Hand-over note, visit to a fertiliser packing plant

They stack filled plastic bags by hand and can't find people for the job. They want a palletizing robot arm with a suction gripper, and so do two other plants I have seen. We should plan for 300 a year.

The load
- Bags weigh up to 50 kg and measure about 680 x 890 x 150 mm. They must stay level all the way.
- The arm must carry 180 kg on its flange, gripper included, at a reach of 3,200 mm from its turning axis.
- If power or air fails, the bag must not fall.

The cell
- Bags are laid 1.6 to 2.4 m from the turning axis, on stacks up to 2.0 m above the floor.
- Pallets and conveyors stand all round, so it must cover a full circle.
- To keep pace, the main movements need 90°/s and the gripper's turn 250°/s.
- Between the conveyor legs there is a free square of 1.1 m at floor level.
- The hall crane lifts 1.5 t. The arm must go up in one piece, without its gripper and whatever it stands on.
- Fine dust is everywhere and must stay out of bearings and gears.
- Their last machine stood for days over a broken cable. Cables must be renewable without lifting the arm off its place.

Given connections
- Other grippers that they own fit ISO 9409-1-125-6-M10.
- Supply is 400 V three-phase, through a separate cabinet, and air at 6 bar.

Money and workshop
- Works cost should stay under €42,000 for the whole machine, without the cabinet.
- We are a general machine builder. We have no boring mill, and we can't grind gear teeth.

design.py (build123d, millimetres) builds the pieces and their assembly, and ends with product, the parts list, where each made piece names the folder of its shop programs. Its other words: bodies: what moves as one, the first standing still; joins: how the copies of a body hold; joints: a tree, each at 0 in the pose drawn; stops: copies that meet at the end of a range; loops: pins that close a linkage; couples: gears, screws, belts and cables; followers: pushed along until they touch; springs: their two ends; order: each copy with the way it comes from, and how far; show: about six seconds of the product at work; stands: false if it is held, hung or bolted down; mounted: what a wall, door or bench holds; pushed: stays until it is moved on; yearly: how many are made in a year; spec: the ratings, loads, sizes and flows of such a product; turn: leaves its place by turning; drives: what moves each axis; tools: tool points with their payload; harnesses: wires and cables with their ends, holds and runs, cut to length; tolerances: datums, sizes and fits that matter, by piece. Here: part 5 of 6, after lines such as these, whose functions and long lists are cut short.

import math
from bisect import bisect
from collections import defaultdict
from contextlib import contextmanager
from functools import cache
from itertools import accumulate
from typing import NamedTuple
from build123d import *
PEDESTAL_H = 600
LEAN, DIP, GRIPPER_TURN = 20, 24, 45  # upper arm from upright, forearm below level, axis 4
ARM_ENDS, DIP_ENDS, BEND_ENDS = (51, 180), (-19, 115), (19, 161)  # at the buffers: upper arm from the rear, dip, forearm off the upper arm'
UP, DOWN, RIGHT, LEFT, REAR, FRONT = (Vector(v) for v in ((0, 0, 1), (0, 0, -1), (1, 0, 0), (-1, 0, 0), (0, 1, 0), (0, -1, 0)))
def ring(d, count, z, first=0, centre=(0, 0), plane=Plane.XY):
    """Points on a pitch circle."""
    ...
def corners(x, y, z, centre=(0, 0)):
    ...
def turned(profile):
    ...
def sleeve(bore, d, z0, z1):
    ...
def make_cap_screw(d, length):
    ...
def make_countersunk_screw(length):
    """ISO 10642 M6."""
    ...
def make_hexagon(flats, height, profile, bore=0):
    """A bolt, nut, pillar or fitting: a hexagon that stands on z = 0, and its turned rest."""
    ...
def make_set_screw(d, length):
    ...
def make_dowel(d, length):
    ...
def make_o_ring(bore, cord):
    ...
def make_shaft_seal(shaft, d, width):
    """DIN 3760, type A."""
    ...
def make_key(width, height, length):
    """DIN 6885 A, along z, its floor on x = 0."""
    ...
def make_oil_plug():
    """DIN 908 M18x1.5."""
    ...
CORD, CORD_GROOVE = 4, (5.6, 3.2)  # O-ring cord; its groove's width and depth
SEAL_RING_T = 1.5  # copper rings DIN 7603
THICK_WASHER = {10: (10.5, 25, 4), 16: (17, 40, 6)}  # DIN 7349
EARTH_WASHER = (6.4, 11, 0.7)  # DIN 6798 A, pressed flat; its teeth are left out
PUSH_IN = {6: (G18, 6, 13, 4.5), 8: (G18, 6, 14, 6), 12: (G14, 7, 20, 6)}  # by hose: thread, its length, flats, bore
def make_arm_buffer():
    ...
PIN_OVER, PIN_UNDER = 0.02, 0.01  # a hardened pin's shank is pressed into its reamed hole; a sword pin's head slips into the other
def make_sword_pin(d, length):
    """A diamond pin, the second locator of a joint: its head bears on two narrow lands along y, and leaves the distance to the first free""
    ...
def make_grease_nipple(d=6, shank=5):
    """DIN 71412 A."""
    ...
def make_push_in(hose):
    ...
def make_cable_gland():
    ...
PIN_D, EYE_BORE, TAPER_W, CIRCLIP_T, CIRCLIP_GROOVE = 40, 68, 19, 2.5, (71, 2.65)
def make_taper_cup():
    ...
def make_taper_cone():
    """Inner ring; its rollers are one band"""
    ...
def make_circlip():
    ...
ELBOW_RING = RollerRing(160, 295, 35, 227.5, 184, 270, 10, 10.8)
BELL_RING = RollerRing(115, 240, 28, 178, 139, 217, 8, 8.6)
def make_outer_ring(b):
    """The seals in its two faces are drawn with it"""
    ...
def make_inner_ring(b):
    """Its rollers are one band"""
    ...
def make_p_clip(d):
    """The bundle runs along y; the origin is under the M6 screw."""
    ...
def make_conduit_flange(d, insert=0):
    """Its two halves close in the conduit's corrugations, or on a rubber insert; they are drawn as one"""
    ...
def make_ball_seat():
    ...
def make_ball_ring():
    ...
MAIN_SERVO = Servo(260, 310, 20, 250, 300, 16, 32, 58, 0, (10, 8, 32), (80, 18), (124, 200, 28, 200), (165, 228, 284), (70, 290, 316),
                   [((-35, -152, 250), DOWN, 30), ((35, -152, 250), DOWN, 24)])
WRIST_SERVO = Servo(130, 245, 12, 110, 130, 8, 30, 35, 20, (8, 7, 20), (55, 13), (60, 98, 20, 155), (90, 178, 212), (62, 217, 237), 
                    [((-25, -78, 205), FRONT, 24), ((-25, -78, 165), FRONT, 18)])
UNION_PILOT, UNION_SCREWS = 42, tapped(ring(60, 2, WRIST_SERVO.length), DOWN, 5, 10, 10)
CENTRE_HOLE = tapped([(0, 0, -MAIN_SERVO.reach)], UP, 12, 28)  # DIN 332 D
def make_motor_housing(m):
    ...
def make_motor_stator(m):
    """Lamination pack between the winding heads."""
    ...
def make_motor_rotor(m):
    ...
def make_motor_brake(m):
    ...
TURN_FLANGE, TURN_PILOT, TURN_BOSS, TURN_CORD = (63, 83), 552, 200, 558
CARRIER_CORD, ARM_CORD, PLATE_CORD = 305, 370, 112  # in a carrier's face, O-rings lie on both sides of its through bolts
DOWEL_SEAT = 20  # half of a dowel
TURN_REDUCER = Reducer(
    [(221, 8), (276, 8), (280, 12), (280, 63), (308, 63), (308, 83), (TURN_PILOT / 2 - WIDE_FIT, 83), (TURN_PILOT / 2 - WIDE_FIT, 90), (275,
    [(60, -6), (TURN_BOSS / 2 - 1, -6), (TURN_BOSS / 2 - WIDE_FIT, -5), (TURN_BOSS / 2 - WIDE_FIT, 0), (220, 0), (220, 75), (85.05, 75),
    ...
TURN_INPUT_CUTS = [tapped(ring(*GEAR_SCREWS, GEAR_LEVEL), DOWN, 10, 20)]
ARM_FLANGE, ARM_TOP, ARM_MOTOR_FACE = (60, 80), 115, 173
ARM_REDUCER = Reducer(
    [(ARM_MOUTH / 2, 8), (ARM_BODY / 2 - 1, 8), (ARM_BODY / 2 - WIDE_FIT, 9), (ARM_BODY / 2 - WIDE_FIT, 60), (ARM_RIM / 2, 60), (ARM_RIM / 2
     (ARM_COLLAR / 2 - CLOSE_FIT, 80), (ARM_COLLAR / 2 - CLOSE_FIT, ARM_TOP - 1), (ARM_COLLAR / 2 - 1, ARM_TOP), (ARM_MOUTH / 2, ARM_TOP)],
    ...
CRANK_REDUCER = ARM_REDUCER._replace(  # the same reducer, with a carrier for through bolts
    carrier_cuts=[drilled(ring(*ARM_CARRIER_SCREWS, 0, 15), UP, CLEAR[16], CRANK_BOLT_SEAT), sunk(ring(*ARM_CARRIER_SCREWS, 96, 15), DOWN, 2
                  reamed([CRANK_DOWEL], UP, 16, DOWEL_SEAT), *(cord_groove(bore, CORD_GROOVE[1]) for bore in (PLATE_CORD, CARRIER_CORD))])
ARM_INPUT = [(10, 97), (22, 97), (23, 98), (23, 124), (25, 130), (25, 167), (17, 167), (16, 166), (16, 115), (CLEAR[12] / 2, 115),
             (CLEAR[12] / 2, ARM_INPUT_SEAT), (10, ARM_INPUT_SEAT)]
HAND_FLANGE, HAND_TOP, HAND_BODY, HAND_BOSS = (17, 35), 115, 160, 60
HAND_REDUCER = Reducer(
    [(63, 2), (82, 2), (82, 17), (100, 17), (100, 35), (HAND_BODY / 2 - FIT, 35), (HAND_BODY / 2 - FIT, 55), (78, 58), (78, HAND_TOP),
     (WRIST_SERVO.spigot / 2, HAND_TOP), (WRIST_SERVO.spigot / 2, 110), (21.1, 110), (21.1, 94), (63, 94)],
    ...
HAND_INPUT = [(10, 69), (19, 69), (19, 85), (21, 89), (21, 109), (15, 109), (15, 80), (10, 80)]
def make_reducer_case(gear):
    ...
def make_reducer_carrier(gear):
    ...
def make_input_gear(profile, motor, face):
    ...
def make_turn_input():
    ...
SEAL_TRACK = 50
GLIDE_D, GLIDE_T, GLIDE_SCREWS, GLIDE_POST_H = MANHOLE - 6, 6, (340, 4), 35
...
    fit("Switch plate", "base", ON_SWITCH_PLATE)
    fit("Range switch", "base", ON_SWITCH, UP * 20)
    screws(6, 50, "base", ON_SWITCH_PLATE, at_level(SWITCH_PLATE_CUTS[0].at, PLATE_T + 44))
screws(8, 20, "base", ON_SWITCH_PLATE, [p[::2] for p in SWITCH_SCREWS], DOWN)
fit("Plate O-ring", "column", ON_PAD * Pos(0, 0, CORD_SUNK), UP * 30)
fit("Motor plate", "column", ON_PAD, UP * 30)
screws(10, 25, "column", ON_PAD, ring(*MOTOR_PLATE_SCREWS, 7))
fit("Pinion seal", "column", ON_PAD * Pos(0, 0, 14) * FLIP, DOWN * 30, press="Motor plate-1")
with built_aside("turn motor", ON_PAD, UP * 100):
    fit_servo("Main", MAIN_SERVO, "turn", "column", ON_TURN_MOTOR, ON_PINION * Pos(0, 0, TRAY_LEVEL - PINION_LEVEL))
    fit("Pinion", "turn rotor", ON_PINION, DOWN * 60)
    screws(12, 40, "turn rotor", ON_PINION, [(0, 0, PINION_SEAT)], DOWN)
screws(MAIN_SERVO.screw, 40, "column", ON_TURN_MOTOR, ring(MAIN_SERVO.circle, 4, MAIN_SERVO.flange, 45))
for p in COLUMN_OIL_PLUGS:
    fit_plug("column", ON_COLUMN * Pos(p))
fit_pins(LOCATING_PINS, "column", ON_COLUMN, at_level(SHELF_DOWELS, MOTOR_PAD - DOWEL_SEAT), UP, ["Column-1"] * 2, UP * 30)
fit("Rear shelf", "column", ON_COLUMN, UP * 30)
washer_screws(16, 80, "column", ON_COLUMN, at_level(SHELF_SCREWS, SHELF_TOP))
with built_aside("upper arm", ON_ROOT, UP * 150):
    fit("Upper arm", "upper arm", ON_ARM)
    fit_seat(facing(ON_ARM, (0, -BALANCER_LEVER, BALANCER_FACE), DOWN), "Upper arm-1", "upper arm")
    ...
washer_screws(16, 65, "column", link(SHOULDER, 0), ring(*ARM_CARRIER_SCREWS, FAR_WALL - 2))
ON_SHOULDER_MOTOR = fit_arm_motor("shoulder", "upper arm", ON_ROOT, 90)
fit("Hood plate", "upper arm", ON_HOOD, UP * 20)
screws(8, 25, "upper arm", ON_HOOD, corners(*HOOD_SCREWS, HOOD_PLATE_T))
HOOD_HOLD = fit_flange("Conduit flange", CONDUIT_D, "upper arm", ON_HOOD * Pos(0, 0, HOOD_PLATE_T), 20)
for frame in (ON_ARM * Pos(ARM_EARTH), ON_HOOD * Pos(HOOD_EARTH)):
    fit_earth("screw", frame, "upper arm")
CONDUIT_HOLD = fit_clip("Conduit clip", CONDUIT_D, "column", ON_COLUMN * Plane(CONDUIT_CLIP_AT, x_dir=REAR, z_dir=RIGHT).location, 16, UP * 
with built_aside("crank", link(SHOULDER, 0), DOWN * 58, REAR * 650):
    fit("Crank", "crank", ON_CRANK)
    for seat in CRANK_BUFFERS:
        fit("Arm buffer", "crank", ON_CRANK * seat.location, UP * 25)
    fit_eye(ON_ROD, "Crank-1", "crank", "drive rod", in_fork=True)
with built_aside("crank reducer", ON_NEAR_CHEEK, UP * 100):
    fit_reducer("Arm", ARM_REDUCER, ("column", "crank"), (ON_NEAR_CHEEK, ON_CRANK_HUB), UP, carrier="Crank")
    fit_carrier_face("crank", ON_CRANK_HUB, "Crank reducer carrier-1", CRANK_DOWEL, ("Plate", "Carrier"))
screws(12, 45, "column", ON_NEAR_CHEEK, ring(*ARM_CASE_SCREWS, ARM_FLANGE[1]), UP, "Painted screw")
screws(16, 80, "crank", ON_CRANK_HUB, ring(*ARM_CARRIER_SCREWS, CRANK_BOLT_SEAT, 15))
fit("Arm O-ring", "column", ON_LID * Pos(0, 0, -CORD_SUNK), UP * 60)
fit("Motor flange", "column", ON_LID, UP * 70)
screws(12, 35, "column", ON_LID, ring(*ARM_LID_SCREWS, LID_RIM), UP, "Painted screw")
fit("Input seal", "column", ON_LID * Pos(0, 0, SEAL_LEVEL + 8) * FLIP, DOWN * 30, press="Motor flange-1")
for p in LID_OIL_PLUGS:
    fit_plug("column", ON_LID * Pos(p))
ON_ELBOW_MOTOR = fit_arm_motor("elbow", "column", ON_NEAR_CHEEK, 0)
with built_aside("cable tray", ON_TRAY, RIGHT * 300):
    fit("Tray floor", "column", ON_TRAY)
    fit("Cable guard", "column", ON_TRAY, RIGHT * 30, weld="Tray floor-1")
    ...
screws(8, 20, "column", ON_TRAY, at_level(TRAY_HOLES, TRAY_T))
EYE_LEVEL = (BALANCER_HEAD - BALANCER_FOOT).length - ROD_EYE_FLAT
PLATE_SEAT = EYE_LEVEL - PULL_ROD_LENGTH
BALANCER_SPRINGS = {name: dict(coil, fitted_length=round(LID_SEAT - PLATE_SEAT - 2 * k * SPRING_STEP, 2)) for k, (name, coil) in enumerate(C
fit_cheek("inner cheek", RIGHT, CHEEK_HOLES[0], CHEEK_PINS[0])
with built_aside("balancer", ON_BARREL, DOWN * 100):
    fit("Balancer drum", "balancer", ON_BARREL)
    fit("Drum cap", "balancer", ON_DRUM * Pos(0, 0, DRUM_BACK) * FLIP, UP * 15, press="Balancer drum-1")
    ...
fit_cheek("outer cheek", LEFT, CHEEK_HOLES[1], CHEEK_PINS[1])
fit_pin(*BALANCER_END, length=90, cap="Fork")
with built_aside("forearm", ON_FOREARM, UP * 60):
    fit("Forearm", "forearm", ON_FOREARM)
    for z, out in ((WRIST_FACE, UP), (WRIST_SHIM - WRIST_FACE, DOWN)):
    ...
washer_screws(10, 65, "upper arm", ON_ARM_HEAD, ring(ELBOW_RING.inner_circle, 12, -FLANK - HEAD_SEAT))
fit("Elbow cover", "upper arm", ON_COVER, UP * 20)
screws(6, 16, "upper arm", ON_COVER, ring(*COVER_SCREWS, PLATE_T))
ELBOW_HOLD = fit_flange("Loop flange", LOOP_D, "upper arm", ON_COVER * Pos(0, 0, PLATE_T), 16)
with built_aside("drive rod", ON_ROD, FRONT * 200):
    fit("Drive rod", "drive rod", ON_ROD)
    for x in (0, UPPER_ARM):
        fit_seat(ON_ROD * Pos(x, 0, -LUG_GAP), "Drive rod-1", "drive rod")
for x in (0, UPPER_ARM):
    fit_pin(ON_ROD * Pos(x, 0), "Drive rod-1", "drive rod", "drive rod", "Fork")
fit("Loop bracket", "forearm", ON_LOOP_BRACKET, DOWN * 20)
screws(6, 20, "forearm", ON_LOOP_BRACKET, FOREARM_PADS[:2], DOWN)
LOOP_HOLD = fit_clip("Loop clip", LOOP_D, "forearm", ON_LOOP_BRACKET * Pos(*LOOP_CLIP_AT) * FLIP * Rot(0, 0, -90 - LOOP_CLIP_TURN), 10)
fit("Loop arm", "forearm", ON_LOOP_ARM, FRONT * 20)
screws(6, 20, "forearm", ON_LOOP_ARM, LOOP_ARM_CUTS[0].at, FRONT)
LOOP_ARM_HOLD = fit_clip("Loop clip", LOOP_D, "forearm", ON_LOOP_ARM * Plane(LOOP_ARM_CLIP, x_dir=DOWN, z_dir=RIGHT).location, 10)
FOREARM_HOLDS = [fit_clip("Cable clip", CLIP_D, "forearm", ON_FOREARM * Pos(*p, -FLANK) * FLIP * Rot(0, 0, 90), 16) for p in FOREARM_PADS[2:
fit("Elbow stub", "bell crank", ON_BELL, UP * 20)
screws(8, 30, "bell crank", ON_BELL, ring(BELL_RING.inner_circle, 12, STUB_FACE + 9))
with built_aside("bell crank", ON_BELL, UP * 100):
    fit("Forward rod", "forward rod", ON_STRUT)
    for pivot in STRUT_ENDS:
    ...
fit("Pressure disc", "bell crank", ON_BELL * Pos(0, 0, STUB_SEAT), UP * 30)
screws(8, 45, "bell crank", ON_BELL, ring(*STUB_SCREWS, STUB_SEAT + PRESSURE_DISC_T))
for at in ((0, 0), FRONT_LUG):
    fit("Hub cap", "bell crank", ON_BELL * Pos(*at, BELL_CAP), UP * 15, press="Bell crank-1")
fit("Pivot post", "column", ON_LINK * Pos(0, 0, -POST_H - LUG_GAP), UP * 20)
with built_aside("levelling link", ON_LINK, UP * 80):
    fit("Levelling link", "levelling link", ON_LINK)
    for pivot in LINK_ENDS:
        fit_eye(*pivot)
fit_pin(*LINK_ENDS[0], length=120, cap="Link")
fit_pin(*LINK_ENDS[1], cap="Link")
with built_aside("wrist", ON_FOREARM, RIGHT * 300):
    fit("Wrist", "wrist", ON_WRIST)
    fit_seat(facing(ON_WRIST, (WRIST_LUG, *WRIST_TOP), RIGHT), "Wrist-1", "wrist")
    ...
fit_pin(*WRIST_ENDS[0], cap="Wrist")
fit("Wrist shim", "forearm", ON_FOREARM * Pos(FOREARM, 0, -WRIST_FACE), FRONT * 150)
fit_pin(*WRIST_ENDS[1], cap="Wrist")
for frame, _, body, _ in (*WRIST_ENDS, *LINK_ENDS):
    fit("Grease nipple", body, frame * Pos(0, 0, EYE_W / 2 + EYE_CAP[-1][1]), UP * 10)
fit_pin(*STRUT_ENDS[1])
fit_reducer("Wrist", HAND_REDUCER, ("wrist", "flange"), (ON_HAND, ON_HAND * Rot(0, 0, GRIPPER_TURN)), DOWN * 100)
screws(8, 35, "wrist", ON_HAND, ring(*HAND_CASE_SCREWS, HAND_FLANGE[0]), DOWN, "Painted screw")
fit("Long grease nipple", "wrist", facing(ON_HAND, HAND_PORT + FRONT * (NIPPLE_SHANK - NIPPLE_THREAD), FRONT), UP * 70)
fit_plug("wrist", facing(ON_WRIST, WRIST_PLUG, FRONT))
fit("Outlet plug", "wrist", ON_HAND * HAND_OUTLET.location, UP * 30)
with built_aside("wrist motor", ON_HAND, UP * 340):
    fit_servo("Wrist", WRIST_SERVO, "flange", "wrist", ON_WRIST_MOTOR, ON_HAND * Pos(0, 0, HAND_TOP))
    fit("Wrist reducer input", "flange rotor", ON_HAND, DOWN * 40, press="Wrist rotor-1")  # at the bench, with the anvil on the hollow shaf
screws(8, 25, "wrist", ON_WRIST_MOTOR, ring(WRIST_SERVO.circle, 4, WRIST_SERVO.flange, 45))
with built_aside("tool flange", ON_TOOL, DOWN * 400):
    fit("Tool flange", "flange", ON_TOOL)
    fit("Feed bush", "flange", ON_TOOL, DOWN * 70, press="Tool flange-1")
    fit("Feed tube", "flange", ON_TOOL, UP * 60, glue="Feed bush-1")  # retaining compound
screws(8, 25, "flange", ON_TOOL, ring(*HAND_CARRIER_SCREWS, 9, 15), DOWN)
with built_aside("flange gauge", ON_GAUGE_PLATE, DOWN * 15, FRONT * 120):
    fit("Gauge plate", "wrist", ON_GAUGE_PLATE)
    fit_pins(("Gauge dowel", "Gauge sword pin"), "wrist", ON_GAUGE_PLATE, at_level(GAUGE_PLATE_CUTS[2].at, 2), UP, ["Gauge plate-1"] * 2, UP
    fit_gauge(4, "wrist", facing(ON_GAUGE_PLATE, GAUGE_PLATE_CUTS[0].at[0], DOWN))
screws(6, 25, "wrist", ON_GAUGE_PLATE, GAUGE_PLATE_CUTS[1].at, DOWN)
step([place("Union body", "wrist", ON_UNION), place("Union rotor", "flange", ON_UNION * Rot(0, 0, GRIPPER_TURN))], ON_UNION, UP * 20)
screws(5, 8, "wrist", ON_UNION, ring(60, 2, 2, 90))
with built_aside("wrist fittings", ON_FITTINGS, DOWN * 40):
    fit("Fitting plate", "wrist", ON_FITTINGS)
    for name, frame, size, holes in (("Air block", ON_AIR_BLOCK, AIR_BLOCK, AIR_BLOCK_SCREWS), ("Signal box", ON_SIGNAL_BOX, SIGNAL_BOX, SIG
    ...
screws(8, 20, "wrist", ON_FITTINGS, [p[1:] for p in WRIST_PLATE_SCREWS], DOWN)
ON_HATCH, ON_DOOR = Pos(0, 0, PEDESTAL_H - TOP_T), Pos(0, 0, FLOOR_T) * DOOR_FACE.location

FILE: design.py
with built_aside("hatch", ON_HATCH, DOWN * PEDESTAL_H):
    fit("Hatch", "base", ON_HATCH * Pos(0, 0, -HATCH_T))
    step([place("Glide post", "base", ON_HATCH * Pos(p)) for p in ring(*GLIDE_SCREWS, 0)], ON_HATCH, UP * 20)
    screws(6, 10, "base", ON_HATCH, ring(*GLIDE_SCREWS, -HATCH_T), DOWN)
    fit("Glide floor", "base", ON_HATCH * Pos(0, 0, GLIDE_POST_H), UP * 20)
    step([place("Glide screw", "base", ON_HATCH * Pos(p)) for p in ring(*GLIDE_SCREWS, GLIDE_POST_H + GLIDE_T)], ON_HATCH, UP * 20)
screws(8, 20, "base", ON_HATCH, at_level(HATCH_THREADS.at, -HATCH_T), DOWN)
fit("Door", "base", ON_DOOR, UP * 20)
screws(6, 10, "base", ON_DOOR, at_level(DOOR_SCREWS, HATCH_T))
fit("Panel gasket", "base", ON_PANEL * Pos(0, 0, -GASKET_GAP), UP * 30)
with built_aside("socket panel", ON_PANEL, UP * 45):
    fit("Socket panel", "base", ON_PANEL)
    for at in ROUND_SOCKETS:
        fit("Motor socket" if at in MOTOR_SOCKETS else "Round socket", "base", ON_PANEL * Pos(*at, -SOCKET_FLANGE), DOWN * 35)
        screws(3, 8, "base", ON_PANEL, corners(*ROUND_SOCKET_SCREWS, -SOCKET_FLANGE, at), DOWN)
    fit("Air inlet", "base", ON_PANEL * Pos(*AIR_INLET_AT, PLATE_T), UP * 30)
    fit_earth("stud", ON_PANEL_EARTH)
    for k in range(2):  # the cabinet's bonding conductor goes between them
        fit("Nut M6", "base", ON_PANEL * Pos(*PANEL_EARTH, PLATE_T + 5.2 * k), UP * 20)
    step([place("Board pillar", "base", ON_BOARD * Pos(p)) for p in corners(*BOARD_HOLES, -PILLAR_H)], ON_BOARD, UP * 15)
    fit("Resolver board", "base", ON_BOARD, UP * 20)
    screws(3, 8, "base", ON_BOARD, corners(*BOARD_HOLES, BOARD[2]))
screws(6, 16, "base", ON_PANEL, at_level(PANEL_SCREWS, PLATE_T))

# Gripper
fit("Tool dowel", "flange", ON_TOOL * Pos(TOOL_DOWEL + DOWN * 13), DOWN * 20, press="Tool flange-1")
fit("Adapter", "flange", ON_TOOL, DOWN * 20)
fit("Top deck", "flange", ON_TOOL * Pos(0, 0, FRAME_TOP), DOWN * 20)
screws(10, 110, "flange", ON_TOOL, ring(*TOOL_SCREWS, FRAME_TOP), DOWN)
GRIPPER_SIDES = {"right": ON_TOOL, "left": ON_TOOL * Rot(0, 0, 180)}
ON_HEADS = {side: frame * Pos(JAW_AT[0], 0, JAW_AT[1]) * Plane.XZ.location for side, frame in GRIPPER_SIDES.items()}
CYLINDER_PORTS, SLEEVE_PORTS, ON_STEMS = [], [], []


def fit_head(side, head, ports):
    piston, jaw, square = f"{side} piston", f"{side} jaw", head * Rot(0, 0, -SWING / 2)
    barrel = head * Plane((HEAD_BACK - BRACKET_T - CYLINDER[1], ROD_LINE, 0), x_dir=REAR, z_dir=RIGHT).location * Rot(0, 0, ports)
    fit("Head bracket", "flange", head)
    step([place("Cylinder body", "flange", barrel), place("Cylinder rod", piston, barrel)], barrel, DOWN * 130)
    for p in CYLINDER_CUTS[0].at:
        CYLINDER_PORTS.append((fit("Small push-in", "flange", facing(barrel, p, FRONT), UP * 15), facing(barrel, p, FRONT)))
    stud = fit("Yoke stud", piston, facing(head, (ROD_END + 20, ROD_LINE), RIGHT), UP * 25, glue=BODIES[piston][0])  # thread lock at both ends
    fit("Yoke", piston, head, RIGHT * 30, glue=stud)
    crank = fit("Jaw crank", jaw, square, FRONT * 60)
    fit("Yoke pin", jaw, square * Pos(0, THROW, -20), UP * 45, press=crank)
    fit("Jaw shaft", jaw, square, UP * 100)
    fit("Cross pin", jaw, facing(square, (-20, 0, 0), RIGHT), UP * 45, press=crank)
    for name, way in (("Front head half", 1), ("Rear head half", -1)):
        half = fit(name, "flange", head, UP * way * 80)
        fit("Jaw bush", "flange", facing(head, (0, 0, way * HEAD_T), DOWN * way), DOWN * 50, press=half)
        for p in HEAD_DOWELS if way > 0 else ():
            fit("Tool dowel", "flange", head * Pos(*p, -12), DOWN * 20, press=half)
        fit("Head cover", "flange", head * Pos(0, 0, way * (HEAD_T + COVER_T / 2) - COVER_T / 2), UP * way * 20)
    screws(8, 120, "flange", head, at_level(HEAD_SCREWS, HEAD_T + COVER_T))
    screws(6, 10, "flange", head, [HEAD_GREASE_HOLE], REAR)
    step([place("Nut M8", "flange", facing(head, p, DOWN)) for p in at_level(HEAD_SCREWS, -HEAD_T - COVER_T)], head, DOWN * 20)
    screws(8, 150, "flange", barrel, corners(CYLINDER_SCREWS, CYLINDER_SCREWS, 0), DOWN)
    for way in (1, -1):
        fit("Lever", jaw, head * Pos(0, 0, way * (LEVER_PLANE + LEVER_T / 2) - LEVER_T / 2), UP * way * 30)
        end = facing(head, (0, 0, way * (LEVER_PLANE + LEVER_T)), UP * way)
        fit("Lever washer", jaw, end, UP * 10)
        screws(8, 20, jaw, end, [(0, 0, 3)])


def fit_jaw(jaw, head):
    fit("Rail", jaw, head)
    fit("Side plate", jaw, head * Plane.YZ.offset(RAIL[0] - SIDE_T).location, DOWN * 20)
    step([place("Finger block", jaw, head * Pos(0, 0, z)) for z in BLOCK_PLACES], head, RIGHT * 40)
    screws(6, 40, jaw, head, [(RAIL[0] - SIDE_T, *p) for p in RAIL_HOLES[4:]], LEFT)
    screws(6, 16, jaw, head, [(RAIL[0] - SIDE_T, *p) for p in LUG_HOLES], LEFT)
    step([place("Finger", jaw, head * Pos(FINGER_AT[0], 0, z + FINGER_AT[1])) for z in BLOCK_PLACES], head, FRONT * 180)
    x, y, _ = BLOCK_CUTS[-1].at[0]
    step([place("Finger set screw", jaw, facing(head, (x, y, z + FINGER_AT[1] - FINGER_D / 2 - 16), DOWN)) for z in BLOCK_PLACES], head, DOWN * 25)


def fit_sucker(frame, holder):
    stem = f"stem {len(ON_STEMS) + 1}"
    ON_STEMS.append(frame)
    tube = fit("Stem sleeve", "flange", frame, LEFT * 20, weld=holder)
    for z, way in zip(SLEEVE_SPAN, (UP, DOWN)):
        fit("Stem O-ring", "flange", facing(frame, (0, 0, z), way) * Pos(0, 0, STEM_BUSH + STEM_GLAND / 2), DOWN * 30)
        fit("Stem bush", "flange", facing(frame, (0, 0, z), way), DOWN * 30, press=tube)
    port = facing(frame, SLEEVE_CUTS[1].at[0], RIGHT)
    SLEEVE_PORTS.append((fit("Vacuum push-in", "flange", port, UP * 12), port))
    fit("Stem spring", "flange", frame * Pos(0, 0, CUP_TOP), DOWN * 20)
    rod = fit("Stem", stem, frame, DOWN * 340)
    fit("Stem washer", stem, frame * Pos(0, 0, SLEEVE_SPAN[1]), UP * 20)
    fit("Stem cap", stem, frame * Pos(0, 0, STEM[-1][1]), UP * 20, glue=rod)  # thread sealant, also on the cup
    cup = step([place(name, stem, frame * Pos(0, 0, CUP_TOP) * turn) for name, turn in (("Cup fitting", FLIP), ("Suction cup", Pos()))], frame, DOWN * 20)
    JOINS.append([cup[0], rod, "glue"])

with built_aside("gripper", ON_TOOL, DOWN * 250):
    fit("Frame plate", "flange", ON_TOOL * Pos(0, 0, FRAME_TOP), DOWN * 20)
    fit_pins(("Tool dowel", "Tool sword pin"), "flange", ON_TOOL, at_level(DECK_DOWELS, FRAME_TOP - 14), UP, ["Frame plate-1"] * 2, UP * 20)
    for side, frame in GRIPPER_SIDES.items():
        with built_aside(f"{side} head", frame, DOWN * 40):
            fit_head(side, ON_HEADS[side], 0 if side == "right" else 180)
    screws(10, 40, "flange", ON_TOOL, at_level(FRAME_HOLES[1], FRAME_TOP - 11))
    ON_VALVES = ON_TOOL * Pos(0, 0, BEAM_FLOOR + BEAM.t)
    with built_aside("valves", ON_TOOL, DOWN * 130):
        fit("Beam", "flange", ON_TOOL * Plane.YZ.location)
        fit("Valve terminal", "flange", ON_VALVES, UP * 120)
        screws(6, 16, "flange", ON_TOOL, at_level(VALVE_SCREWS, BEAM_FLOOR), DOWN)
    screws(6, 16, "flange", ON_TOOL, corners(*BEAM_SCREWS, BEAM_FLOOR), DOWN)
    for side, frame in GRIPPER_SIDES.items():
        bar = frame * Pos(0, BAR_Y, BAR_Z) * Plane.YZ.location
        with built_aside(f"{side} bar", frame, REAR * 120):
            tube = fit("Cup bar", "flange", bar)
            for way in (1, -1):
                with built_aside(f"sucker {len(ON_STEMS) + 1}", bar, UP * way * 150):
                    fit_sucker(frame * Pos(way * CUP_AT[0], CUP_AT[1]) * Rot(0, 0, -90), fit("Sleeve holder", "flange", bar * Pos(0, 0, way * CUP_AT[0])))
                fit("Bar post", "flange", bar * Pos(0, 0, way * POST_X), UP * way * 110)
                fit("Tube plug", "flange", facing(bar, (0, 0, way * BAR_LENGTH / 2), UP * way), UP * 20, press=tube)
                JOINS.extend([f"{name}-{len(ON_STEMS)}", tube, "clamp"] for name in ("Sleeve holder", "Bar post"))
            screws(8, 60, "flange", bar, [(*CLAMP_SCREW[:2], way * z) for way in (1, -1) for z in (CUP_AT[0], POST_X)], LEFT)
    screws(10, 35, "flange", ON_TOOL, at_level(FRAME_HOLES[0], FRAME_TOP - 11))
    for side, head in ON_HEADS.items():
        with built_aside(f"{side} jaw", head, LEFT * 55, FRONT * 150):
            fit_jaw(f"{side} jaw", head)
        screws(6, 40, f"{side} jaw", head, [(RAIL[0] - SIDE_T, *p) for p in RAIL_HOLES[:4]], LEFT)
screws(12, 40, "flange", ON_TOOL, corners(*DECK_SCREWS, -ADAPTER_H), singly=True)
fit("Bag", "bag", ON_TOOL, FRONT * 900)


def copies(name, piece):
    return [frame * piece for frame in PLACES[name]]


def screw_copies(name):
    return copies(name, make_cap_screw(*SCREWS[name]))


if __name__ == "__main__":
    assembly = Compound(children=[
        *copies("Floor plate", make_floor_plate()),  # Floor plate
        *copies("Pedestal shell", make_pedestal_shell()),  # Pedestal shell
        *copies("Door shell", make_door_shell()),  # Door shell
        *copies("Door", make_door()),  # Door
        *copies("Top plate", make_top_plate()),  # Top plate
        *copies("Base dowel", make_dowel(20, 55)),  # Base dowel
        *copies("Base sword pin", make_sword_pin(20, 55)),  # Base sword pin
        *copies("Glide floor", make_glide_floor()),  # Glide floor
        *copies("Hatch", make_hatch()),  # Hatch
        *copies("Glide post", make_hexagon(10, GLIDE_POST_H, None, 6)),  # Glide post
        *copies("Glide screw", make_countersunk_screw(16)),  # Glide screw
        *copies("Base", make_base()),  # Base
        *copies("Base washer", make_ring(25, 44, 4)),  # Base washer
        *copies("Base bolt", make_hexagon(36, 15, sleeve(0, 24, -70, 1))),  # Base bolt
        *copies("Stop slide", make_stop_slide()),  # Stop slide
        *copies("Stop buffer", make_ring(*STOP_BUFFER)),  # Stop buffer
        *copies("Crush tube", make_crush_tube()),  # Crush tube
        *copies("Stop rod", make_stop_rod()),  # Stop rod
        *copies("Earth washer", make_ring(*EARTH_WASHER)),  # Earth washer
        *copies("Earth screw", make_cap_screw(6, 10)),  # Earth screw
        *copies("Plug box", make_plug_box()),  # Plug box
        *copies("Box wall", make_box_wall()),  # Box wall
        *copies("Box rim", make_box_rim()),  # Box rim
        *copies("Wall gasket", make_wall_gasket()),  # Wall gasket
        *copies("Panel gasket", make_panel_gasket()),  # Panel gasket
        *copies("Conduit flange", make_conduit_flange(CONDUIT_D)),  # Conduit flange
        *copies("Bundle flange", make_conduit_flange(CONDUIT_D, BUNDLE_D)),  # Bundle flange
        *copies("Cable gland", make_cable_gland()),  # Cable gland
        *copies("Turn reducer case", make_reducer_case(TURN_REDUCER)),  # Turn reducer case
        *copies("Turn reducer carrier", make_reducer_carrier(TURN_REDUCER)),  # Turn reducer carrier
        *copies("Turn reducer input", make_turn_input()),  # Turn reducer input
        *copies("Turn reducer bearing", make_ring(*TURN_REDUCER.race)),  # Turn reducer bearing
        *copies("Plug ring", make_ring(18.2, 22, SEAL_RING_T)),  # Plug ring
        *copies("Oil plug", make_oil_plug()),  # Oil plug
        *copies("Tube seal", make_shaft_seal(TUBE_D, 120, 12)),  # Tube seal
        *copies("Carrier dowel", make_sword_pin(16, 2 * DOWEL_SEAT)),  # Carrier dowel
        *copies("Carrier O-ring", make_o_ring(CARRIER_CORD, CORD)),  # Carrier O-ring
        *copies("Centre gear", make_centre_gear()),  # Centre gear
        *copies("Turn O-ring", make_o_ring(TURN_CORD, CORD)),  # Turn O-ring
        *copies("Column", make_column()),  # Column
        *copies("Cable tube", make_cable_tube()),  # Cable tube
        *copies("Stop cam", make_stop_cam()),  # Stop cam
        *copies("Cam dowel", make_dowel(12 + PIN_OVER, 2 * DOWEL_SEAT)),  # Cam dowel
        *copies("Locating sword pin", make_sword_pin(12, 2 * DOWEL_SEAT)),  # Locating sword pin
        *copies("Locating dowel", make_dowel(12, 2 * DOWEL_SEAT)),  # Locating dowel
        *copies("Gauge block", make_gauge_block()),  # Gauge block
        *copies("Zero gauge", make_zero_gauge()),  # Zero gauge
        *copies("Feeler", make_feeler()),  # Feeler
        *copies("Feeler spring", make_spring(FEELER_SPRING)),  # Feeler spring
        *copies("Feeler clip", make_e_clip()),  # Feeler clip
        *copies("Gauge cover", make_gauge_cover()),  # Gauge cover
        *copies("Range cam", make_range_cam()),  # Range cam
        *copies("Cam screw", make_countersunk_screw(25)),  # Cam screw
        *copies("Switch plate", make_switch_plate()),  # Switch plate
        *copies("Range switch", make_range_switch()),  # Range switch
        *copies("Plate O-ring", make_o_ring(PLATE_CORD, CORD)),  # Plate O-ring
        *copies("Motor plate", make_motor_plate()),  # Motor plate
        *copies("Pinion seal", make_shaft_seal(80, 100, 10)),  # Pinion seal
        *copies("Main motor", make_motor_housing(MAIN_SERVO)),  # Main motor
        *copies("Main stator", make_motor_stator(MAIN_SERVO)),  # Main stator
        *copies("Main brake", make_motor_brake(MAIN_SERVO)),  # Main brake
        *copies("Main resolver", make_resolver(MAIN_SERVO)),  # Main resolver
        *copies("Main motor bearing", make_ring(MAIN_SERVO.shaft, *MAIN_SERVO.bearing)),  # Main motor bearing
        *copies("Main rotor", make_motor_rotor(MAIN_SERVO)),  # Main rotor
        *copies("Main motor key", make_key(*MAIN_SERVO.key)),  # Main motor key
        *copies("Pinion", make_pinion()),  # Pinion
        *copies("Rear shelf", make_rear_shelf()),  # Rear shelf
        *copies("Thick washer M16", make_ring(*THICK_WASHER[16])),  # Thick washer M16
        *copies("Thick washer M10", make_ring(*THICK_WASHER[10])),  # Thick washer M10
        *copies("Upper arm", make_upper_arm()),  # Upper arm
        *copies("Input seal", make_shaft_seal(50, 72, 8)),  # Input seal
        *copies("Arm O-ring", make_o_ring(ARM_CORD, CORD)),  # Arm O-ring
        *copies("Arm reducer case", make_reducer_case(ARM_REDUCER)),  # Arm reducer case
        *copies("Arm reducer carrier", make_reducer_carrier(ARM_REDUCER)),  # Arm reducer carrier
        *copies("Arm reducer input", make_input_gear(ARM_INPUT, MAIN_SERVO, ARM_MOTOR_FACE)),  # Arm reducer input
        *copies("Arm reducer bearing", make_ring(*ARM_REDUCER.race)),  # Arm reducer bearing
        *copies("Shoulder buffer", make_shoulder_buffer()),  # Shoulder buffer
        *copies("Arm buffer", make_arm_buffer()),  # Arm buffer
        *copies("Hood plate", make_hood_plate()),  # Hood plate
        *copies("Conduit clip", make_p_clip(CONDUIT_D)),  # Conduit clip
        *copies("Crank", make_crank()),  # Crank
        *copies("Circlip", make_circlip()),  # Circlip
        *copies("Bearing cup", make_taper_cup()),  # Bearing cup
        *copies("Bearing cone", make_taper_cone()),  # Bearing cone
        *copies("Cup snap ring", make_circlip()),  # Cup snap ring
        *copies("Cone spacer", make_ring(PIN_D + 0.1, 47, CIRCLIP_T)),  # Cone spacer
        *copies("Pivot seal", make_shaft_seal(SEAL_TRACK, EYE_BORE, 8)),  # Pivot seal
        *copies("Spacer ring", make_spacer_ring()),  # Spacer ring
        *copies("Seat ring", make_seat_ring()),  # Seat ring
        *copies("Crank reducer carrier", make_reducer_carrier(CRANK_REDUCER)),  # Crank reducer carrier
        *copies("Motor flange", make_motor_flange()),  # Motor flange
        *copies("Tray floor", make_tray_floor()),  # Tray floor
        *copies("Cable guard", make_cable_guard()),  # Cable guard
        *copies("Tray clip", make_p_clip(TRAY_CLIP_D)),  # Tray clip
        *copies("Guard clip", make_p_clip(RESOLVER_CABLE_D)),  # Guard clip
        *copies("Nut M6", make_hexagon(10, 5.2, None, 6)),  # Nut M6
        *copies("Trunnion cheek", make_trunnion_cheek()),  # Trunnion cheek
        *copies("Ball seat", make_ball_seat()),  # Ball seat
        *copies("Ball ring", make_ball_ring()),  # Ball ring
        *copies("Eye cap", make_eye_cap()),  # Eye cap
        *copies("Balancer drum", make_balancer_drum()),  # Balancer drum
        *copies("Drum cap", make_fork_cap()),  # Drum cap
        *copies("Drum lid", make_drum_lid()),  # Drum lid
        *copies("Rod guide", make_rod_guide()),  # Rod guide
        *copies("Rod bush", make_ring(PULL_ROD_D, *ROD_BUSH)),  # Rod bush
        *copies("Rod wiper", make_ring(*WIPER)),  # Rod wiper
        *copies("Pull rod", make_pull_rod()),  # Pull rod
        *copies("Rod eye", make_rod_eye()),  # Rod eye
        *copies("Outer spring", make_spring(BALANCER_SPRINGS["Outer spring"])),  # Outer spring
        *copies("Inner spring", make_spring(BALANCER_SPRINGS["Inner spring"])),  # Inner spring
        *copies("Core spring", make_spring(BALANCER_SPRINGS["Core spring"])),  # Core spring
        *copies("Spring plate", make_spring_plate()),  # Spring plate
        *copies("Eye pin", make_eye_pin()),  # Eye pin
        *copies("Fork cap", make_fork_cap()),  # Fork cap
        *copies("Forearm", make_forearm()),  # Forearm
        *copies("Core hole cap", make_fork_cap()),  # Core hole cap
        *copies("Elbow outer ring", make_outer_ring(ELBOW_RING)),  # Elbow outer ring
        *copies("Elbow inner ring", make_inner_ring(ELBOW_RING)),  # Elbow inner ring
        *copies("Bell crank outer ring", make_outer_ring(BELL_RING)),  # Bell crank outer ring
        *copies("Bell crank inner ring", make_inner_ring(BELL_RING)),  # Bell crank inner ring
        *copies("Elbow cover", make_elbow_cover()),  # Elbow cover
        *copies("Loop flange", make_conduit_flange(LOOP_D)),  # Loop flange
        *copies("Drive rod", make_drive_rod()),  # Drive rod
        *copies("Fork pin", make_fork_pin()),  # Fork pin
        *copies("Loop bracket", make_loop_bracket()),  # Loop bracket
        *copies("Loop arm", make_loop_arm()),  # Loop arm
        *copies("Loop clip", make_p_clip(LOOP_D)),  # Loop clip
        *copies("Cable clip", make_p_clip(CLIP_D)),  # Cable clip
        *copies("Elbow stub", make_elbow_stub()),  # Elbow stub
        *copies("Forward rod", make_forward_rod()),  # Forward rod
        *copies("Bell crank", make_bell_crank()),  # Bell crank
        *copies("Pressure disc", make_pressure_disc()),  # Pressure disc
        *copies("Hub cap", make_hub_cap()),  # Hub cap
        *copies("Pivot post", make_pivot_post()),  # Pivot post
        *copies("Levelling link", make_levelling_link()),  # Levelling link
        *copies("Wrist", make_wrist()),  # Wrist
        *copies("Rating plate", make_rating_plate()),  # Rating plate
        *copies("Wrist shim", make_ring(PIN_D + 0.1, SEAL_TRACK, WRIST_SHIM)),  # Wrist shim
        *copies("Wrist cap", make_wrist_cap()),  # Wrist cap
        *copies("Link cap", make_wrist_cap()),  # Link cap
        *copies("Grease nipple", make_grease_nipple()),  # Grease nipple
        *copies("Long grease nipple", make_grease_nipple(8, NIPPLE_SHANK)),  # Long grease nipple
        *copies("Outlet plug", make_set_screw(8, 8)),  # Outlet plug
        *copies("Wrist reducer case", make_reducer_case(HAND_REDUCER)),  # Wrist reducer case
        *copies("Wrist reducer carrier", make_reducer_carrier(HAND_REDUCER)),  # Wrist reducer carrier
        *copies("Wrist reducer input", make_input_gear(HAND_INPUT, WRIST_SERVO, HAND_TOP)),  # Wrist reducer input
        *copies("Wrist reducer bearing", make_ring(*HAND_REDUCER.race)),  # Wrist reducer bearing
        *copies("Wrist motor", make_motor_housing(WRIST_SERVO)),  # Wrist motor
        *copies("Wrist stator", make_motor_stator(WRIST_SERVO)),  # Wrist stator
        *copies("Wrist brake", make_motor_brake(WRIST_SERVO)),  # Wrist brake
        *copies("Wrist resolver", make_resolver(WRIST_SERVO)),  # Wrist resolver
        *copies("Wrist motor bearing", make_ring(WRIST_SERVO.shaft, *WRIST_SERVO.bearing)),  # Wrist motor bearing
        *copies("Wrist rotor", make_motor_rotor(WRIST_SERVO)),  # Wrist rotor
        *copies("Wrist motor key", make_key(*WRIST_SERVO.key)),  # Wrist motor key
        *copies("Tool flange", make_tool_flange()),  # Tool flange
        *copies("Feed tube", make_feed_tube()),  # Feed tube
        *copies("Feed bush", make_feed_bush()),  # Feed bush
        *copies("Gauge plate", make_gauge_plate()),  # Gauge plate
        *copies("Gauge dowel", make_dowel(5, 20)),  # Gauge dowel
        *copies("Gauge sword pin", make_sword_pin(5, 20)),  # Gauge sword pin

        *copies("Union body", make_union_body()),  # Union body
        *copies("Union rotor", make_union_rotor()),  # Union rotor
        *copies("Fitting plate", make_fitting_plate()),  # Fitting plate
        *copies("Air block", make_air_block()),  # Air block
        *copies("Signal box", make_signal_box()),  # Signal box
        *copies("Cable fender", make_cable_fender()),  # Cable fender
        *copies("Large push-in", make_push_in(12)),  # Large push-in
        *copies("Socket panel", make_socket_panel()),  # Socket panel
        *copies("Motor socket", make_round_socket()),  # Motor socket
        *copies("Round socket", make_round_socket()),  # Round socket
        *copies("Air inlet", make_hexagon(24, 6, sleeve(0, 20, -18, 20), 8)),  # Air inlet
        *copies("Earth stud", make_cap_screw(6, 20)),  # Earth stud
        *copies("Board pillar", make_pillar()),  # Board pillar
        *copies("Resolver board", make_resolver_board()),  # Resolver board
        *copies("Nut M8", make_hexagon(13, 6.8, None, 8)),  # Nut M8
        *copies("Tool dowel", make_dowel(10, 24)),  # Tool dowel
        *copies("Tool sword pin", make_sword_pin(10, 24)),  # Tool sword pin
        *copies("Adapter", make_adapter()),  # Adapter
        *copies("Top deck", make_top_deck()),  # Top deck
        *copies("Frame plate", make_frame_plate()),  # Frame plate
        *copies("Head bracket", make_head_bracket()),  # Head bracket
        *copies("Cylinder body", make_cylinder_body()),  # Cylinder body
        *copies("Cylinder rod", make_cylinder_rod()),  # Cylinder rod
        *copies("Small push-in", make_push_in(6)),  # Small push-in
        *copies("Yoke stud", make_set_screw(12, 40)),  # Yoke stud
        *copies("Yoke", make_yoke()),  # Yoke
        *copies("Jaw crank", make_jaw_crank()),  # Jaw crank
        *copies("Yoke pin", make_dowel(12 + PIN_OVER, 40)),  # Yoke pin
        *copies("Jaw shaft", make_jaw_shaft()),  # Jaw shaft
        *copies("Cross pin", make_dowel(10, 40)),  # Cross pin
        *copies("Front head half", make_head_half(1)),  # Front head half
        *copies("Jaw bush", make_ring(JAW_SHAFT_D, 28, 25)),  # Jaw bush
        *copies("Head cover", make_head_cover()),  # Head cover
        *copies("Rear head half", make_head_half(-1)),  # Rear head half
        *copies("Lever", make_lever()),  # Lever
        *copies("Lever washer", make_ring(9, 28, 3)),  # Lever washer
        *copies("Beam", make_beam()),  # Beam
        *copies("Valve terminal", make_valve_terminal()),  # Valve terminal
        *copies("Cup bar", make_cup_bar()),  # Cup bar
        *copies("Sleeve holder", make_sleeve_holder()),  # Sleeve holder
        *copies("Stem sleeve", make_stem_sleeve()),  # Stem sleeve
        *copies("Stem O-ring", make_o_ring(19.7, STEM_CORD)),  # Stem O-ring
        *copies("Stem bush", turned(FLANGED_BUSH)),  # Stem bush
        *copies("Vacuum push-in", make_push_in(8)),  # Vacuum push-in
        *copies("Stem spring", make_spring(STEM_SPRING)),  # Stem spring
        *copies("Stem", make_stem()),  # Stem
        *copies("Stem washer", make_ring(20, 38, 10)),  # Stem washer
        *copies("Stem cap", make_stem_cap()),  # Stem cap
        *copies("Cup fitting", make_hexagon(36, 11, sleeve(0, 30, 1, 20), 20)),  # Cup fitting
        *copies("Suction cup", turned(CUP)),  # Suction cup
        *copies("Bar post", make_bar_post()),  # Bar post
        *copies("Tube plug", turned(TUBE_PLUG)),  # Tube plug
        *copies("Rail", make_rail()),  # Rail
        *copies("Side plate", make_side_plate()),  # Side plate
        *copies("Finger block", make_finger_block()),  # Finger block
        *copies("Finger", make_finger()),  # Finger
        *copies("Finger set screw", make_set_screw(6, 16)),  # Finger set screw
        *copies("Bag", make_bag()),  # Bag
        *screw_copies("Screw M3x8"),  # Screw M3x8
        *screw_copies("Screw M5x8"),  # Screw M5x8
        *screw_copies("Screw M6x10"),  # Screw M6x10
        *screw_copies("Screw M6x16"),  # Screw M6x16
        *screw_copies("Screw M6x20"),  # Screw M6x20
        *screw_copies("Screw M6x25"),  # Screw M6x25
        *screw_copies("Screw M6x40"),  # Screw M6x40
        *screw_copies("Screw M6x45"),  # Screw M6x45
        *screw_copies("Screw M6x50"),  # Screw M6x50
        *screw_copies("Screw M8x20"),  # Screw M8x20
        *screw_copies("Screw M8x25"),  # Screw M8x25
        *screw_copies("Screw M8x30"),  # Screw M8x30
        *screw_copies("Screw M8x35"),  # Screw M8x35
        *screw_copies("Screw M8x45"),  # Screw M8x45
        *screw_copies("Screw M8x60"),  # Screw M8x60
        *screw_copies("Screw M8x70"),  # Screw M8x70
        *screw_copies("Screw M8x90"),  # Screw M8x90
        *screw_copies("Screw M8x120"),  # Screw M8x120
        *screw_copies("Screw M8x150"),  # Screw M8x150
        *screw_copies("Screw M10x25"),  # Screw M10x25
        *screw_copies("Screw M10x30"),  # Screw M10x30
        *screw_copies("Screw M10x35"),  # Screw M10x35
        *screw_copies("Screw M10x40"),  # Screw M10x40
        *screw_copies("Screw M10x65"),  # Screw M10x65
        *screw_copies("Screw M10x110"),  # Screw M10x110
        *screw_copies("Screw M12x30"),  # Screw M12x30
        *screw_copies("Screw M12x40"),  # Screw M12x40
        *screw_copies("Screw M12x80"),  # Screw M12x80
        *screw_copies("Screw M16x35"),  # Screw M16x35
        *screw_copies("Screw M16x40"),  # Screw M16x40
        *screw_copies("Screw M16x65"),  # Screw M16x65
        *screw_copies("Screw M16x80"),  # Screw M16x80
        *screw_copies("Screw M16x90"),  # Screw M16x90
        *screw_copies("Screw M16x120"),  # Screw M16x120
        *screw_copies("Screw M20x80"),  # Screw M20x80
        *screw_copies("Painted screw M8x35"),  # Painted screw M8x35
        *screw_copies("Painted screw M12x35"),  # Painted screw M12x35
        *screw_copies("Painted screw M12x40"),  # Painted screw M12x40
        *screw_copies("Painted screw M12x45"),  # Painted screw M12x45
    ])


# ---------------------------------------------------------------- pieces
ORANGE, BLACK, CARBON, RED = "#e07a28 paint", "#1b1a1c paint", "#2b2527 paint", "#b3222a paint"
CAST_ALLOY, IRON, ALLOY, STEEL, TOUGH_STEEL = "aluminium A356", "ductile iron", "aluminium 6061-T6", "mild steel S235", "alloy steel 42CrMo4"
MADE = [(STEEL, BLACK, ["Floor plate", "Pedestal shell", "Door shell", "Door", "Hatch", "Top plate", "Plug box", "Box wall", "Box rim", "Socket panel",
                        "Switch plate", "Loop bracket", "Loop arm", "Gauge cover", "Gauge plate", "Range cam"]),
        (IRON, BLACK, ["Base"]),
        (CAST_ALLOY, ORANGE, ["Column", "Upper arm", "Motor flange", "Crank", "Drive rod", "Levelling link", "Bell crank", "Wrist", "Rear shelf",
                              "Trunnion cheek"]),
        (CAST_ALLOY, CARBON, ["Forearm", "Forward rod"]),
        (ALLOY, ORANGE, ["Motor plate", "Eye cap", "Wrist cap", "Fork cap", "Hub cap", "Elbow cover"]),
        (CAST_ALLOY, BLACK, ["Balancer drum"]),
        (ALLOY, BLACK, ["Hood plate", "Gauge block", "Cable fender", "Drum lid", "Rod eye"]),
        (STEEL, ORANGE, ["Cable guard", "Tray floor"]),
        (STEEL, RED, ["Lever"]),
        ("steel C45", ORANGE, ["Pivot post"]),
        ("steel C45", "blackened steel", ["Cable tube", "Elbow stub", "Yoke", "Jaw crank", "Spring plate", "Pressure disc", "Feed bush"]),
        (TOUGH_STEEL, "yellow zinc steel", ["Stop slide"]),
        (STEEL, "blackened steel", ["Crush tube"]),
        (TOUGH_STEEL, "blackened steel", ["Stop rod", "Stop cam"]),
        (TOUGH_STEEL, "steel", ["Eye pin", "Fork pin", "Spacer ring", "Seat ring", "Centre gear", "Pinion", "Jaw shaft"]),
        (ALLOY, "aluminium", ["Adapter", "Top deck", "Frame plate", "Bar post", "Sleeve holder", "Stem sleeve", "Cup bar", "Head bracket", "Front head half",
                              "Rear head half", "Head cover", "Rail", "Finger block", "Fitting plate", "Air block", "Stem cap", "Rod guide"]),
        ("aluminium 5052-H32", "aluminium", ["Beam", "Rating plate"]),
        ("steel C45", "nickel steel", ["Tool flange", "Zero gauge", "Stem"]),
        ("steel C45", "chrome steel", ["Pull rod"]),
        ("stainless steel 304", "stainless steel", ["Side plate", "Feed tube", "Feeler"]),
        ("rubber", "black rubber", ["Wall gasket", "Panel gasket"]),
        ("acetal (POM)", "black plastic", ["Glide floor"]),
        ("spring steel", "zinc steel", ["Finger"]),
        ("spring steel", "blackened steel", ["Stem spring", "Feeler spring", *COILS]),
        ("FR4", "green plastic", ["Resolver board"])]


def thread(d, pitch, z0, z1, male=True):
    return {"male": male, "d": d, "pitch": pitch, "from": [0, 0, z0], "to": [0, 0, z1]}


def threads(cuts):
    return [{"male": False, "d": c.d, "pitch": c.pitch, "from": xyz(p), "to": xyz(Vector(p) + c.way * c.thread)} for c in cuts if c.thread for p in c.at]


def bought(name, grams, material="steel", finish=None, **more):
    return {"bought": name, "material": material, "finish": finish or material, "grams": grams, **more}


def rubber(name, grams, finish="black rubber", **more):
    return bought(name, grams, "rubber", finish, **more)


def servo(kind, name, kg, **more):
    parts = zip(("stator", "rotor", "brake", "resolver", "motor bearing"), ("copper", "steel", "steel", "copper", "steel"), kg[1:])
    return {f"{kind} motor": bought(name, 1000 * kg[0], "aluminium", BLACK, **more), **{f"{kind} {part}": bought(name, 1000 * m, metal) for part, metal, m in parts}}


def reducer(kind, name, gear, kg, input_cuts=()):
    parts = zip(("case", "carrier", "input", "bearing"), (gear.case_cuts, gear.carrier_cuts, input_cuts, ()), kg)
    return {f"{kind} reducer {part}": bought(name, 1000 * m, "steel", ORANGE if part == "case" else None, threads=threads(cuts)) for part, cuts, m in parts}


TURN_RATIO, ARM_RATIO, HAND_RATIO = 30, 185, 81
TAPER = "matched pair of taper roller bearings 32008, back to back, with snap ring and cone spacer ground to 0.11 end play before fitting"
BALL_JOINT = "maintenance-free spherical plain bearing GE 45 UK-2RS, hard chrome on PTFE fabric, 45 x 68 x 32"
UNION = "rotary union with slip ring, 1 air way 10 bar, 8 rings 24 V 2 A, with hose and lead on its rotor"
AIR_CYLINDER = "double-acting air cylinder, bore 80, stroke 50, with spring-set end lock 2100 N at full stroke, through holes, rod tapped M12"
BAG_CUP = "bag suction cup 160, natural rubber, with fitting M20x1.5"
PIECES = {name: {"folder": name.lower().replace(" ", "_"), "material": material, "finish": finish} for material, finish, names in MADE for name in names}
PIECES |= {name: {**PIECES["Fork cap"], "finish": finish} for name, finish in (("Core hole cap", CARBON), ("Drum cap", BLACK))}
PIECES["Link cap"] = {**PIECES["Wrist cap"]}
for name, planned in {"Zero gauge": [thread(16, 1.5, -3, -12)], "Stem cap": [thread(12, 1.75, -3, -15)],
                      "Stem": [thread(20, 1.5, CUP_TOP - 3, CUP_TOP - 14), *threads(STEM_CUTS)], "Gauge block": threads(GAUGE_BLOCK_CUTS),
                      "Gauge plate": threads(GAUGE_PLATE_CUTS),
                      "Pull rod": [thread(20, 1.5, -3, -26), *threads(PULL_ROD_CUTS)], "Rod eye": threads(ROD_EYE_CUTS),
                      "Upper arm": threads(ARM_CUTS + ARM_JIG_CUTS), "Wrist": threads(WRIST_CUTS + WRIST_JIG_CUTS)}.items():
    PIECES[name]["threads"] = planned
PIECES |= {name: {"bought": f"ISO4762 M{d}x{length}", "finish": ORANGE if name.startswith("Painted") else "zinc steel"} for name, (d, length) in SCREWS.items()}
PIECES |= {name: {"bought": standard} for name, standard in {
    "Base dowel": "ISO2338 20x55", "Tool dowel": "ISO2338 10x24", "Cross pin": "ISO2338 10x40", "Base bolt": "ISO4017 M24x70",
    "Base washer": "ISO7089 M24", "Nut M6": "ISO4032 M6", "Nut M8": "ISO4032 M8", "Cam screw": "ISO10642 M6x25", "Finger set screw": "ISO4026 M6x16",
    "Yoke stud": "ISO4026 M12x40", "Locating dowel": "ISO2338 12x40", "Gauge dowel": "ISO2338 5x20",
    "Glide screw": "ISO10642 M6x16", "Earth screw": "ISO4762 M6x10", "Earth stud": "ISO4762 M6x20"}.items()}
PIECES |= {
    **servo("Main", "AC servo motor 400 V 7.5 kW, 30 N m at stall (90 peak), 3300 rpm, 16 A, with 24 V holding brake 43 N m and resolver",
            (9, 20, 11, 4.5, 0.3, 0.5)),
    **servo("Wrist", "hollow-shaft AC servo motor 400 V 2 kW, 7.5 N m at stall (22 peak), 4100 rpm, 5 A, with 24 V holding brake and resolver",
            (3.5, 4, 2.5, 1.2, 0.2, 0.12), threads=threads([UNION_SCREWS])),
    **reducer("Turn", f"hollow cycloidal reducer {TURN_RATIO}:1, 4900 N m, with main bearings", TURN_REDUCER, (58, 58, 8, 6), TURN_INPUT_CUTS),
    **reducer("Arm", f"two-stage cycloidal reducer {ARM_RATIO}:1, 4900 N m, with main bearings and input gear", ARM_REDUCER, (46, 50, 0.7, 4)),
    **reducer("Wrist", f"hollow two-stage cycloidal reducer {HAND_RATIO}:1, 600 N m, with main bearings and input gear", HAND_REDUCER, (7, 5, 0.2, 0.4)),
    "Bearing cup": bought(TAPER, 89), "Bearing cone": bought(TAPER, 181), "Cone spacer": bought(TAPER, 9),
    "Cup snap ring": bought("bore circlip 68 x 2.5 with ground faces, groove 71 x 2.65; it comes with its matched pair of 32008", 22, "spring steel", "blackened steel", flexible=True),
    "Wrist shim": bought("shim ring DIN 988 40 x 50, chosen from 0.5 to 1.5", 6),
    **{name: bought("hardened dowel pin 12 m6 x 40, steel, ISO 8734", 35) for name in ("Cam dowel", "Yoke pin")},
    **{name: bought(f"diamond locating pin {size}, hardened, shank ground to p6", grams)
       for name, size, grams in (("Base sword pin", "20 x 55", 110), ("Carrier dowel", "16 x 40", 51), ("Locating sword pin", "12 x 40", 29),
                                 ("Tool sword pin", "10 x 24", 12), ("Gauge sword pin", "5 x 20", 2.5))},
    **{f"Thick washer M{d}": bought("heavy washer DIN 7349, {} x {} x {}".format(*THICK_WASHER[d]), grams, "steel", "zinc steel") for d, grams in ((10, 13), (16, 48))},
    "Feeler clip": {"bought": "DIN6799 4", "flexible": True},
    "Grease nipple": bought("grease nipple DIN 71412 A, M6", 3, "steel", "zinc steel", threads=[thread(6, 1, 0, -5)]),
    "Long grease nipple": bought(f"extended grease nipple DIN 71412 A, M8x1 taper, shank {NIPPLE_SHANK}", 18, "steel", "zinc steel",
                                 threads=[thread(8, 1, NIPPLE_THREAD - NIPPLE_SHANK, -NIPPLE_SHANK)]),
    "Outlet plug": bought("taper screw plug DIN 906 M8x1, steel, hexagon socket 4", 2.5, "steel", "zinc steel", threads=[thread(8, 1, 0, -8)]),
    "Rod wiper": rubber("metal-cased rod wiper 40 x 50 x 7, polyurethane", 15),
    **{f"{kind} {part} ring": bought(f"bolted crossed roller bearing {b.bore} x {b.d} x {b.width}, with a seal on either face, static {load} kN", m, threads=threads(cuts))
       for kind, b, load, grams in (("Elbow", ELBOW_RING, 173, (6546, 4854)), ("Bell crank", BELL_RING, 135, (3971, 2829)))
       for part, m, cuts in zip(("outer", "inner"), grams, ((), b.threads()))},
    "Ball seat": bought(BALL_JOINT, 190), "Ball ring": bought(BALL_JOINT, 240), "Rod bush": bought("wrapped composite bush 40 x 44 x 40", 80),
    "Circlip": bought("bore circlip DIN 472 68 x 2.5, groove 71 x 2.65", 22, "spring steel", "blackened steel", flexible=True),
    "Pivot seal": rubber("rotary shaft seal 50 x 68 x 8, type A, nbr", 28), "Input seal": rubber("rotary shaft seal 50 x 72 x 8, type A, nbr", 37),
    "Pinion seal": rubber("rotary shaft seal 80 x 100 x 10, type A, FKM, to 25 m/s", 60), "Tube seal": rubber("rotary shaft seal 100 x 120 x 12, type A, nbr", 90),
    "Turn O-ring": rubber(f"O-ring {TURN_CORD} x {CORD}, NBR", 27), "Arm O-ring": rubber(f"O-ring {ARM_CORD} x {CORD}, NBR", 18),
    "Plate O-ring": rubber(f"O-ring {PLATE_CORD} x {CORD}, NBR", 6), "Stem O-ring": rubber(f"O-ring 20 x {STEM_CORD}, NBR", 0.6),
    "Carrier O-ring": rubber(f"O-ring {CARRIER_CORD} x {CORD}, NBR", 15),
    "Earth washer": bought("serrated lock washer DIN 6798 A, for M6", 0.4, "spring steel", "zinc steel"),
    "Plug ring": bought("flat sealing ring DIN 7603 18 x 22 x 1.5, copper, for M18", 1.7, "copper"),
    "Main motor key": bought("motor shaft key 10 x 8 x 32, round ends", 19), "Wrist motor key": bought("motor shaft key 8 x 7 x 20, round ends", 8),
    "Oil plug": bought("screw plug DIN908 M18x1.5, steel, hexagon socket 8", 32, threads=[thread(18, 1.5, 0, -12)]),
    "Stop buffer": rubber("ring buffer 44 x 56 x 10, polyurethane 95 Shore A", 11), "Stem washer": rubber("ring buffer 20 x 38 x 10, NBR", 10, "#b3222a rubber"),
    "Shoulder buffer": rubber("stop buffer 44 x 34 x 58 with stud M10, polyurethane 95 Shore A", 120, threads=[thread(10, 1.5, 0, -16)]),
    "Arm buffer": rubber("stop buffer 50 x 40 with stud M10, polyurethane 95 Shore A", 130, threads=[thread(10, 1.5, 0, -16)]),
    **{name: bought(f"split flange connector for a {d} conduit, with cable clamping insert and gasket, four holes M6", 2 * d, "PA6", "black plastic")
       for name, d in (("Conduit flange", CONDUIT_D), ("Loop flange", LOOP_D))},
    "Bundle flange": bought(f"split flange gland with a rubber clamping insert for a {BUNDLE_D} bundle and gasket, four holes M6", 190, "PA6", "black plastic"),
    "Cable gland": bought("cable gland M12 x 1.5 for a 5 mm cable, nylon, IP68", 4, "PA6", "grey plastic", threads=[thread(12, 1.5, 0, -7)]),
    **{name: bought(f"P-clip {d}, rubber-lined steel, M6", d, "steel", "black rubber")
       for name, d in (("Guard clip", RESOLVER_CABLE_D), ("Cable clip", CLIP_D), ("Tray clip", TRAY_CLIP_D), ("Loop clip", LOOP_D), ("Conduit clip", CONDUIT_D))},
    "Motor socket": bought("M23 power flange socket for rear mounting, 5 poles and leading PE bonded to the shell, 630 V 28 A, for 4 mm2", 70, "zinc", "nickel steel"),
    "Round socket": bought("M23 flange socket for rear mounting, 17 poles, 160 V 7 A", 45, "zinc", "nickel steel"),
    "Air inlet": bought("bulkhead push-in fitting for 12 hose, M20x1.5", 70, "brass", "nickel steel", threads=[thread(20, 1.5, 0, -18)]),
    **{f"{name} push-in": bought(f"straight push-in connector {port} for {d} hose, {PUSH_IN[d][3]} bore, vacuum to 10 bar", grams, "brass", "nickel steel",
                                 threads=[thread(*PUSH_IN[d][0], 0, -PUSH_IN[d][1])])
       for name, port, d, grams in (("Large", "G1/4", 12, 41), ("Vacuum", "G1/8", 8, 17), ("Small", "G1/8", 6, 14))},
    "Board pillar": bought("hexagon spacer M3 x 10, male-female", 2, "brass", threads=[thread(3, 0.5, 0, -6), thread(3, 0.5, PILLAR_H, 2.5, False)]),
    "Glide post": bought(f"hexagon spacer M6 x {GLIDE_POST_H}, female-female, steel", 17, "steel", "zinc steel", threads=[thread(6, 1, GLIDE_POST_H, 0, False)]),
    "Range switch": bought("inductive safety switch 24 V, two OSSD outputs, senses to 8 mm, with M12 socket", 600, "aluminium", "#55504e paint"),
    "Signal box": bought("field bus I/O module 24 V, IP67, with sockets and screw caps", 450, "zinc", "nickel steel"),
    "Union body": bought(UNION, 170, "aluminium", BLACK), "Union rotor": bought(UNION, 130),
    "Cylinder body": bought(AIR_CYLINDER, 1400, "aluminium", threads=threads(CYLINDER_CUTS)),
    "Cylinder rod": bought(AIR_CYLINDER, 450, threads=[thread(12, 1.75, CYLINDER_ROD_END, CYLINDER_ROD_END - 20, False)]),
    "Valve terminal": bought("valve terminal 24 V 6 W: two bistable 5/2 valves with throttles behind a non-return valve, "
                             "vacuum ejector with suction valve, non-return valve and a blow-off valve on the cups' side of it, and vacuum switch", 900, "aluminium", threads=threads(VALVE_CUTS)),
    "Jaw bush": bought("wrapped composite bush 25 x 28 x 25", 23), "Stem bush": bought("wrapped composite flanged bush 20 x 23 x 21.5, flange 30", 19),
    "Tube plug": bought("end plug for tube 50.8 x 3", 9, "LDPE", "grey plastic"),
    "Lever washer": bought("extra large washer ISO 7094, 9 x 28 x 3", 13, "steel", "zinc steel"),
    "Cup fitting": bought(BAG_CUP, 35, "aluminium", threads=[thread(20, 1.5, 0, 20, False)]), "Suction cup": rubber(BAG_CUP, 300, "#c8322e rubber"),
    "Bag": bought("filled plastic bag, 50 kg", 50000, "LDPE", "#f7cf2e plastic", prop=True)}
PIECES["Crank reducer carrier"] = {**PIECES["Arm reducer carrier"], "threads": []}
PIECES["Main rotor"]["threads"] = threads([CENTRE_HOLE])

# ---------------------------------------------------------------- motion
TURN_RANGE, FLANGE_RANGE = 185, 350
SHOULDER_RANGE, ELBOW_RANGE, BEND_RANGE = ([end - drawn for end in ends] for ends, drawn in ((ARM_ENDS, ARM_ANGLE), (DIP_ENDS, DIP), (BEND_ENDS, FOREARM_ANGLE - ARM_ANGLE)))


def joint(name, kind, on, moves, frame, way=UP, **more):
    return {"name": name, "type": kind, "on": on, "moves": moves, "at": point(frame), "axis": heading(frame, way), **more}


def hinge(on, moves, frame, **more):
    return joint(moves, "hinge", on, moves, frame, **more)


def loop(first, second, frame, **more):
    return {"between": [first, second], "at": point(frame), "axis": heading(frame), **more}


BALANCER_TRAVEL = [round(GUIDE_SPAN[1] - EYE_LEVEL, 2), round(GUIDE_SPAN[0] - PLATE_SEAT - SPRING_BOSS, 2)]
